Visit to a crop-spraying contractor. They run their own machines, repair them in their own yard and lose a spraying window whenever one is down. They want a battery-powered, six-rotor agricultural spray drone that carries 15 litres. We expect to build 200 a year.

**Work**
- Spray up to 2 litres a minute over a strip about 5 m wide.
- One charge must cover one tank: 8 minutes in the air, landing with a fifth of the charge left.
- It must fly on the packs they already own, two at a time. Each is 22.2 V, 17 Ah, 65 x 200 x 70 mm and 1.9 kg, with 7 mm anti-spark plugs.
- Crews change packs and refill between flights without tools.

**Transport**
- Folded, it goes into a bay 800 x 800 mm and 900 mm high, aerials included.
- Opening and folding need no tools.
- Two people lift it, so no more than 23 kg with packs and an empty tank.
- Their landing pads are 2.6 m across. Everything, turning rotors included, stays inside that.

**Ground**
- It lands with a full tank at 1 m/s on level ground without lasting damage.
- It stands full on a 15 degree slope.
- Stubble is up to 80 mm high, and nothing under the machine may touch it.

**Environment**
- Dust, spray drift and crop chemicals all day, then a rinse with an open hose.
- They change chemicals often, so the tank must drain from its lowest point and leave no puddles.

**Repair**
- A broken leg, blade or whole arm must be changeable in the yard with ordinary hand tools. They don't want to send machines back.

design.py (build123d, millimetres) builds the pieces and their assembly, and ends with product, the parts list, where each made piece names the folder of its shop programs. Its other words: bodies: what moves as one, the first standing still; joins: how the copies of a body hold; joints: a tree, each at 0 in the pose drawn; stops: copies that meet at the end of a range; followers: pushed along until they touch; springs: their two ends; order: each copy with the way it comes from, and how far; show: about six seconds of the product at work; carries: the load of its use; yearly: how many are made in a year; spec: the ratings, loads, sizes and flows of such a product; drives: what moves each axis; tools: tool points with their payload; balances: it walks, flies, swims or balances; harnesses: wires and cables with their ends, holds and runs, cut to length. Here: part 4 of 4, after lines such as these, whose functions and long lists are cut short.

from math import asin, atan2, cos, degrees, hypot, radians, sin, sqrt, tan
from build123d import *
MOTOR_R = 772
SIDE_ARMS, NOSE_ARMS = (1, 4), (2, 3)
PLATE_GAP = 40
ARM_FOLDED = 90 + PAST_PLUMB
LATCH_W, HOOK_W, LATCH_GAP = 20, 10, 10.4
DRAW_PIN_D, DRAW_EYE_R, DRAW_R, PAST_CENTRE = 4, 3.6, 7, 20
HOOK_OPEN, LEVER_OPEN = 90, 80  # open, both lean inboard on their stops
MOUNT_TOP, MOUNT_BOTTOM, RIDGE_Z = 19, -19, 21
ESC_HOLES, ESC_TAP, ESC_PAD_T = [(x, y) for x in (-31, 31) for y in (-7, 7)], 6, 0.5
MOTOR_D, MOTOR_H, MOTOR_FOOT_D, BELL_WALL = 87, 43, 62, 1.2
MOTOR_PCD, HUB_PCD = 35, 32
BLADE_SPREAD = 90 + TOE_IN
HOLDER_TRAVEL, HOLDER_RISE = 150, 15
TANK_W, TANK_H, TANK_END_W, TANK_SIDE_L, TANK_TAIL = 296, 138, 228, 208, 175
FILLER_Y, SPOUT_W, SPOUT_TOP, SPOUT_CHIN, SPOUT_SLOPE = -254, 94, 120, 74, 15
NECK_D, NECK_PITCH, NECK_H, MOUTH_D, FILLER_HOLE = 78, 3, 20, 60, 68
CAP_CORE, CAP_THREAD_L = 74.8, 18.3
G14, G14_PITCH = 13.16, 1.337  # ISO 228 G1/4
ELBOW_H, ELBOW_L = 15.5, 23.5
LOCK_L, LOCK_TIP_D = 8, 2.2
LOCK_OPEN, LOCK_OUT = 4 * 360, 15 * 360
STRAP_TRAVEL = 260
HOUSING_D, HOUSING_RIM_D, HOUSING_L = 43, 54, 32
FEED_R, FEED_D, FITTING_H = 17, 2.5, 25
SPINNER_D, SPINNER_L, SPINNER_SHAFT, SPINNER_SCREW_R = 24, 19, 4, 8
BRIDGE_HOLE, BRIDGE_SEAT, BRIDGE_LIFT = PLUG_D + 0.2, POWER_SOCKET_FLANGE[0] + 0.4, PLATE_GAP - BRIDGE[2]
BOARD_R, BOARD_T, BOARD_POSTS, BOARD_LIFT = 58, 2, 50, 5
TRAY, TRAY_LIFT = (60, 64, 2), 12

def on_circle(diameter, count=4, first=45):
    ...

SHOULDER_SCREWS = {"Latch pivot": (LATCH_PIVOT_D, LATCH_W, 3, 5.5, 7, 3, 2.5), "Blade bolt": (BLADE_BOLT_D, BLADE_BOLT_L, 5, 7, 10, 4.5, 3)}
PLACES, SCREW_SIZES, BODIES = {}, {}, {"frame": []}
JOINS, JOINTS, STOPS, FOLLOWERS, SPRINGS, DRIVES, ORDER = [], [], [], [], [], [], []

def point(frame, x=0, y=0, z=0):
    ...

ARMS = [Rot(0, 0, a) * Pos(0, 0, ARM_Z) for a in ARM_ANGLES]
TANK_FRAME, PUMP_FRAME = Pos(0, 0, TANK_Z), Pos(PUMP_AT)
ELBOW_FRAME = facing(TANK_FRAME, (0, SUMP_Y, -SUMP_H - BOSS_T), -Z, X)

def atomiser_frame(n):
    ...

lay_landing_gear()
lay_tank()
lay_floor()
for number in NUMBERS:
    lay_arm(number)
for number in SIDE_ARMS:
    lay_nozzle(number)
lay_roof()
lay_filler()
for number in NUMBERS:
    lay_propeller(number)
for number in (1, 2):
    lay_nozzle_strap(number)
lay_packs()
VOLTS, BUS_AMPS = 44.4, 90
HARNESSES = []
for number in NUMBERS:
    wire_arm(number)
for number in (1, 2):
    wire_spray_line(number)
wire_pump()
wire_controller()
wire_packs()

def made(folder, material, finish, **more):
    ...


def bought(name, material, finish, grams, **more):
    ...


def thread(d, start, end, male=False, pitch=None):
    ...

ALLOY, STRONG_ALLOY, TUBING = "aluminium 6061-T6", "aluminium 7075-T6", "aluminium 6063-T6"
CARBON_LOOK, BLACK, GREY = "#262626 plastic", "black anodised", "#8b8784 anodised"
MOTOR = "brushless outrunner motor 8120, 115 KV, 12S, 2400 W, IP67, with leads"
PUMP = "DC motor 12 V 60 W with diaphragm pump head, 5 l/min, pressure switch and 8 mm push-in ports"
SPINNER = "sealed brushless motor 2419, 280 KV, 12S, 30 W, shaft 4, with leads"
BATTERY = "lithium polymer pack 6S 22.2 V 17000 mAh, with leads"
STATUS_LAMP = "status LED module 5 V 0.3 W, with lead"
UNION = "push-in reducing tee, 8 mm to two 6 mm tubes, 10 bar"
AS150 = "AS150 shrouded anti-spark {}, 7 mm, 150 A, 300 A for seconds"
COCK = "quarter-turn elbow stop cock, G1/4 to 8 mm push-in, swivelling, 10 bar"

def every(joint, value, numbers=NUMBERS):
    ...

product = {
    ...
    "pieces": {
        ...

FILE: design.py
        "Hub plate": made("hub_plate", STRONG_ALLOY, BLACK),
        "Blade CCW": made("blade_ccw", "PA6-GF30", "#1c1c1c plastic"),
        "Blade CW": made("blade_cw", "PA6-GF30", "#1c1c1c plastic"),
        "Blade holder": made("blade_holder", "foam", "black foam"),
        "Leg": made("leg", ALLOY, BLACK),
        "Leg socket": made("leg_socket", ALLOY, BLACK),
        "Foot": made("foot", "rubber EPDM", "black rubber"),
        "Rail tee": made("rail_tee", ALLOY, BLACK),
        "Rail": made("rail", TUBING, BLACK),
        "Pump rail": made("pump_rail", TUBING, BLACK),
        "Pump saddle": made("pump_saddle", ALLOY, BLACK),
        "Tank": made("tank", "HDPE", "#e6d515 plastic"),
        "Filler neck": made("filler_neck", "HDPE", "#e6d515 plastic", threads=[thread(NECK_D, (0, 0, NECK_H), (0, 0, 0), True, NECK_PITCH)]),
        "Tank cap": made("tank_cap", "PP", "white plastic", threads=[thread(NECK_D, (0, 0, 0), (0, 0, CAP_THREAD_L), False, NECK_PITCH)]),
        "Cap gasket": made("cap_gasket", "foam", "black foam"),  # closed-cell
        "Strainer": made("strainer", "PA12", "white plastic"),
        "Outlet boss": made("outlet_boss", "HDPE", "#e6d515 plastic"),
        "Nozzle bracket": made("nozzle_bracket", ALLOY, BLACK),
        "Nozzle fork": made("nozzle_fork", ALLOY, BLACK),
        "Nozzle rod": made("nozzle_rod", ALLOY, "#1a1a1a anodised"),
        "Atomiser housing": made("atomiser_housing", ALLOY, BLACK),
        "Atomiser stem": made("atomiser_stem", ALLOY, BLACK),
        "Red atomiser cup": made("atomiser_cup", ALLOY, "#b01e1e anodised"),
        "Purple atomiser cup": made("atomiser_cup", ALLOY, "#86248a anodised"),
        "Mast foot": made("mast_foot", ALLOY, BLACK),
        "Mast": made("mast", "stainless steel 316", "stainless steel"),  # not magnetic, for the compass
        "Puck seat": made("puck_seat", ALLOY, BLACK),
        "Motor base": bought(MOTOR, "aluminium 7075", BLACK, 85, threads=[thread(4, (*at, 0), (*at, 7.5)) for at in on_circle(MOTOR_PCD)]),
        "Motor stator": bought(MOTOR, "copper on silicon steel", "copper", 330),
        "Motor bearing": bought(MOTOR, "bearing steel", "steel", 11),
        "Motor bell": bought(MOTOR, "aluminium and steel", BLACK, 140, threads=[thread(3, (*at, MOTOR_H), (*at, MOTOR_H - 5.5)) for at in on_circle(HUB_PCD)]),
        "Motor magnets": bought(MOTOR, "neodymium", "nickel", 72),
        "Motor circlip": bought(MOTOR, "spring steel", "blackened steel", 0.5),
        "Speed controller": bought("brushless speed controller 80 A, 6-14S, field-oriented, potted, opto-isolated input, with leads", "aluminium", BLACK, 85,
                                   threads=[thread(3, (*at, 0), (*at, ESC_TAP)) for at in ESC_HOLES]),
        "Thermal pad": bought("die-cut thermal pad 68 x 27 x 0.5, glass-reinforced, 3 W/mK", "silicone", "grey rubber", 2.5),
        "Flight controller": bought("agricultural flight controller 5 V 2 W, two inertial units, barometer", "aluminium", "grey anodised", 65),
        "Power module": bought("power module 12-60 V to 5 V 3 A, with voltage sensing and leads", "aluminium", BLACK, 30),
        "Receiver": bought("radio receiver 2.4 GHz with two-way data link, 5 V 1 W, S.BUS and UART, U.FL aerial socket", "ABS", "black plastic", 17),
        "Pump regulator": bought("pump regulator 15-60 V to 12 V 6 A, pulse input, with leads", "ABS", "black plastic", 72),
        "Atomiser controller": bought("brushless speed controller 10 A, 6-14S, with leads", "PVC", "blue plastic", 16),
        "Status lamp": bought(STATUS_LAMP, "ABS", "black plastic", 10),
        "Lamp lens": bought(STATUS_LAMP, "PC", "#ff3a1e plastic", 0.3),
        "GNSS puck": bought("GNSS receiver with compass, 5 V 0.4 W, with lead", "ABS", "white plastic", 40),
        "Pack": bought(BATTERY, "pouch cells", "#d4d4d0 plastic", 1910),
        "Pack end": bought(BATTERY, "PVC", "black plastic", 10),
        "Balance plug": bought("JST XH 7 balance plug", "PA66", "white plastic", 1),
        "Red plug": bought(AS150.format("plug, female, red"), "brass in nylon", "#d8321e plastic", 12),
        "Black plug": bought(AS150.format("plug, male, black"), "brass in nylon", "black plastic", 12),
        "Red socket": bought(AS150.format("flanged socket, male, red"), "brass in nylon", "#d8321e plastic", 10),
        "Black socket": bought(AS150.format("flanged socket, female, black"), "brass in nylon", "black plastic", 10),
        "Pack strap": bought("hook-and-loop strap 20 x 350", "fabric", "black fabric", 7),
        "Tank strap": bought("webbing strap 10 x 1000 with end loops and ladder buckle", "fabric", "black fabric", 10),
        "Strap anchor": bought("self-adhesive hook tape 20 x 120", "fabric", "black fabric", 2),
        "Nozzle strap": bought("loop tape 20 x 120", "fabric", "black fabric", 2),
        "Pump motor": bought(PUMP, "steel", "black paint", 270),
        "Pump rotor": bought(PUMP, "steel", "steel", 130),
        "Pump head": bought(PUMP, "PP", "#dcdad0 plastic", 90),
        "Pump switch": bought(PUMP, "PA6", "black plastic", 15),
        "Pump port": bought(PUMP, "acetal", "black plastic", 4),
        "Pump collar": bought(PUMP, "acetal", "#1f5fd0 plastic", 0.4),
        "Hose tee": bought(UNION, "PBT", "black plastic", 9),
        "Hose tee collar": bought(UNION, "acetal", "#1f5fd0 plastic", 0.4),
        "Hose tee inlet collar": bought(UNION, "acetal", "#1f5fd0 plastic", 0.5),
        "Flow meter": bought("inline turbine flow meter 0.3-6 l/min, 5 V, brass barbs, with lead", "acetal", "white plastic", 45),
        "Outlet elbow": bought(COCK, "PBT", "black plastic", 24, threads=[thread(G14, (0, 0, 0), (0, 0, -7), True, G14_PITCH)]),
        "Cock plug": bought(COCK, "acetal", "#1f5fd0 plastic", 3),
        "Umbrella valve": bought("umbrella valve, 14 across, for a 3 mm hole in a 2.5 mm wall", "silicone rubber", "white rubber", 0.2, flexible=True),
        "Inlet fitting": bought("miniature push-in check valve for liquids, M5 to 6 mm hose, opens at 0.1 bar", "brass", "nickel", 11, threads=[thread(5, (0, 0, 0), (0, 0, -4), True)]),
        "Atomiser motor": bought(SPINNER, "aluminium", "aluminium", 28, threads=[thread(3, (0, s * SPINNER_SCREW_R, SPINNER_L), (0, s * SPINNER_SCREW_R, SPINNER_L - 5)) for s in (1, -1)]),
        "Atomiser rotor": bought(SPINNER, "stainless steel", "stainless steel", 12),
        "Tee tie": bought("cable tie 3.6 x 140, nylon, 180 N", "pa66", "black plastic", 0.5, flexible=True),
        "Meter tie": bought("cable tie 4.8 x 200, nylon, 220 N", "pa66", "black plastic", 0.8, flexible=True),
        "Grommet": bought("rubber grommet for a 10 mm hole, 10 x 6, 2 mm panel", "rubber", "black rubber", 0.5, flexible=True),
        "Frame spacer": bought("hexagon standoff M3 x 40, female-female, 5.5 across flats, aluminium", "aluminium", BLACK, 2.6, threads=[thread(3, (0, 0, 0), (0, 0, 8)), thread(3, (0, 0, PLATE_GAP), (0, 0, PLATE_GAP - 8))]),
        "Tray standoff": bought("hexagon standoff M3 x 12, female-female, 5.5 across flats, aluminium", "aluminium", BLACK, 0.7, threads=[thread(3, (0, 0, 0), (0, 0, TRAY_LIFT))]),
        "Bridge standoff": bought("hexagon standoff M3 x 30, female-female, 5.5 across flats, aluminium", "aluminium", BLACK, 1.9,
                                  threads=[thread(3, (0, 0, 0), (0, 0, 8)), thread(3, (0, 0, BRIDGE_LIFT), (0, 0, BRIDGE_LIFT - 8))]),
        "Board spacer": bought("hexagon standoff M3 x 5, female-female, 5.5 across flats, aluminium", "aluminium", BLACK, 0.3, threads=[thread(3, (0, 0, 0), (0, 0, BOARD_LIFT))]),
        "Blade washer": bought("thrust washer 6.2 x 20 x 1, steel-backed, PTFE-faced", "steel", "blackened steel", 2),
        "Blade bush": bought("wrapped composite bush 6 x 8 x 6", "steel", "steel", 1),
        "Blade spring": bought("disc spring DIN 2093 C, 12.5 x 6.2 x 0.35, 151 N", "stainless spring steel", "stainless steel", 0.25, flexible=True),
        "Keeper spring": bought("six disc springs DIN 2093 A 10 in series, free length 4.5, 300 N/mm", "stainless spring steel", "stainless steel", 1.35),
        **{piece: bought(f"shoulder screw {d} x {length}, M{size} x {thread_l}, 12.9, zinc flake", "alloy steel", finish, grams, threads=[thread(size, (0, 0, -length), (0, 0, -length - thread_l), True)])
           for (piece, (d, length, size, thread_l, *_)), finish, grams in zip(SHOULDER_SCREWS.items(), ("zinc steel", "blackened steel"), (3.1, 7.2))},
        "Hinge washer": bought("PTFE shim ring 6.2 x 10 x 1", "PTFE", "white plastic", 0.1),
        "Blind rivet 4": bought("blind rivet 4 x 8, dome, aluminium, grip 3 to 5", "aluminium AlMg3.5", "aluminium", 0.7, set=True),
        "Blind rivet 3": bought("blind rivet 3 x 8, dome, aluminium, grip 3.5 to 5", "aluminium AlMg3.5", "aluminium", 0.4, set=True),
        "Thumb screw": bought("knurled thumb screw M3 x 8, with collar, head 12 x 7.5", "stainless steel", "blackened steel", 3.5, threads=[thread(3, (0, 0, 0), (0, 0, -LOCK_L), True)]),
        "Draw pin": bought(f"hardened dowel pin ISO 8734, {DRAW_PIN_D} x {LATCH_W}", "stainless steel 420", "stainless steel", 2),
        "Keeper clip": {"bought": "DIN6799 3.2", "finish": "stainless steel"},
        "E-clip": {"bought": "DIN6799 5", "finish": "stainless steel"},
        **{f"Lock nut M{d}": {"bought": f"ISO10511 M{d}", "finish": "stainless steel"} for d in (3, 4, 5)},
        **{piece: {"bought": f"{standard} M{d}x{length}", "finish": "stainless steel"} for piece, (standard, d, length) in SCREW_SIZES.items()},
    },
    "bodies": BODIES,
    "joins": JOINS,
    "joints": JOINTS,
    "stops": STOPS,
    "followers": FOLLOWERS,
    "springs": SPRINGS,
    "drives": DRIVES,
    "tools": [{"on": "Tank-1", "at": point(TANK_FRAME, 0, 0, TANK_H / 2), "payload_kg": 15}],
    "carries": [{"on": ["Tank-1"], "newtons": 150}],
    "balances": True,
    "harnesses": HARNESSES,
    "order": ORDER,
    "show": [
        {"move": {**every("holder {}", HOLDER_TRAVEL), **every("strap {}", STRAP_TRAVEL, (1, 2))}, "seconds": 0.5},
        *[{"move": every(joint, angle), "seconds": seconds} for joint, angle, seconds in
          (("lever {}", LEVER_OPEN, 0.2), ("hook {}", HOOK_OPEN, 0.2), ("arm {}", ARM_FOLDED, 0.7), ("arm {}", 0, 0.7), ("hook {}", 0, 0.2), ("lever {}", 0, 0.2))],
        {"move": every("rod lock {}", LOCK_OPEN, (1, 2)), "seconds": 0.2},
        {"move": {**every("blade {}a", BLADE_SPREAD), **every("blade {}b", BLADE_SPREAD), **every("nozzle rod {}", 90, (1, 2))}, "seconds": 1},
        {"move": every("rod lock {}", 0, (1, 2)), "seconds": 0.2},
        {"move": {**every("rotor {}", 1800), **every("atomiser {}", 3600, (1, 2)), "pump": 1800}, "seconds": 3, "steady": True},
    ],
    "spec": {
        "grams": 18800,
        "volts": VOLTS,
        "size": [1650, 1450, None],
        "loads": [{"on": "Motor mount-1", "newtons": 130, "way": [0, 0, 1], "at": point(ARMS[0], MOTOR_R, 0, MOUNT_TOP)}],  # a little over a rotor's peak thrust
        "flows": [{"of": "water", "bar": 0.03, "in": point(TANK_FRAME, 0, FILLER_Y, SPOUT_TOP + NECK_H - 2), "out": point(ELBOW_FRAME, ELBOW_L - 1, 0, ELBOW_H),
                   "open": {"stop cock": 0}, "shut": {"stop cock": 90}},
                  *[{"of": "water", "bar": 2, "in": point(atomiser_frame(n), FEED_R, 0, 1 - FITTING_H), "out": point(atomiser_frame(n), FEED_R, 0, HOUSING_L - 1), "bore": 2} for n in SIDE_ARMS]],
    },
}
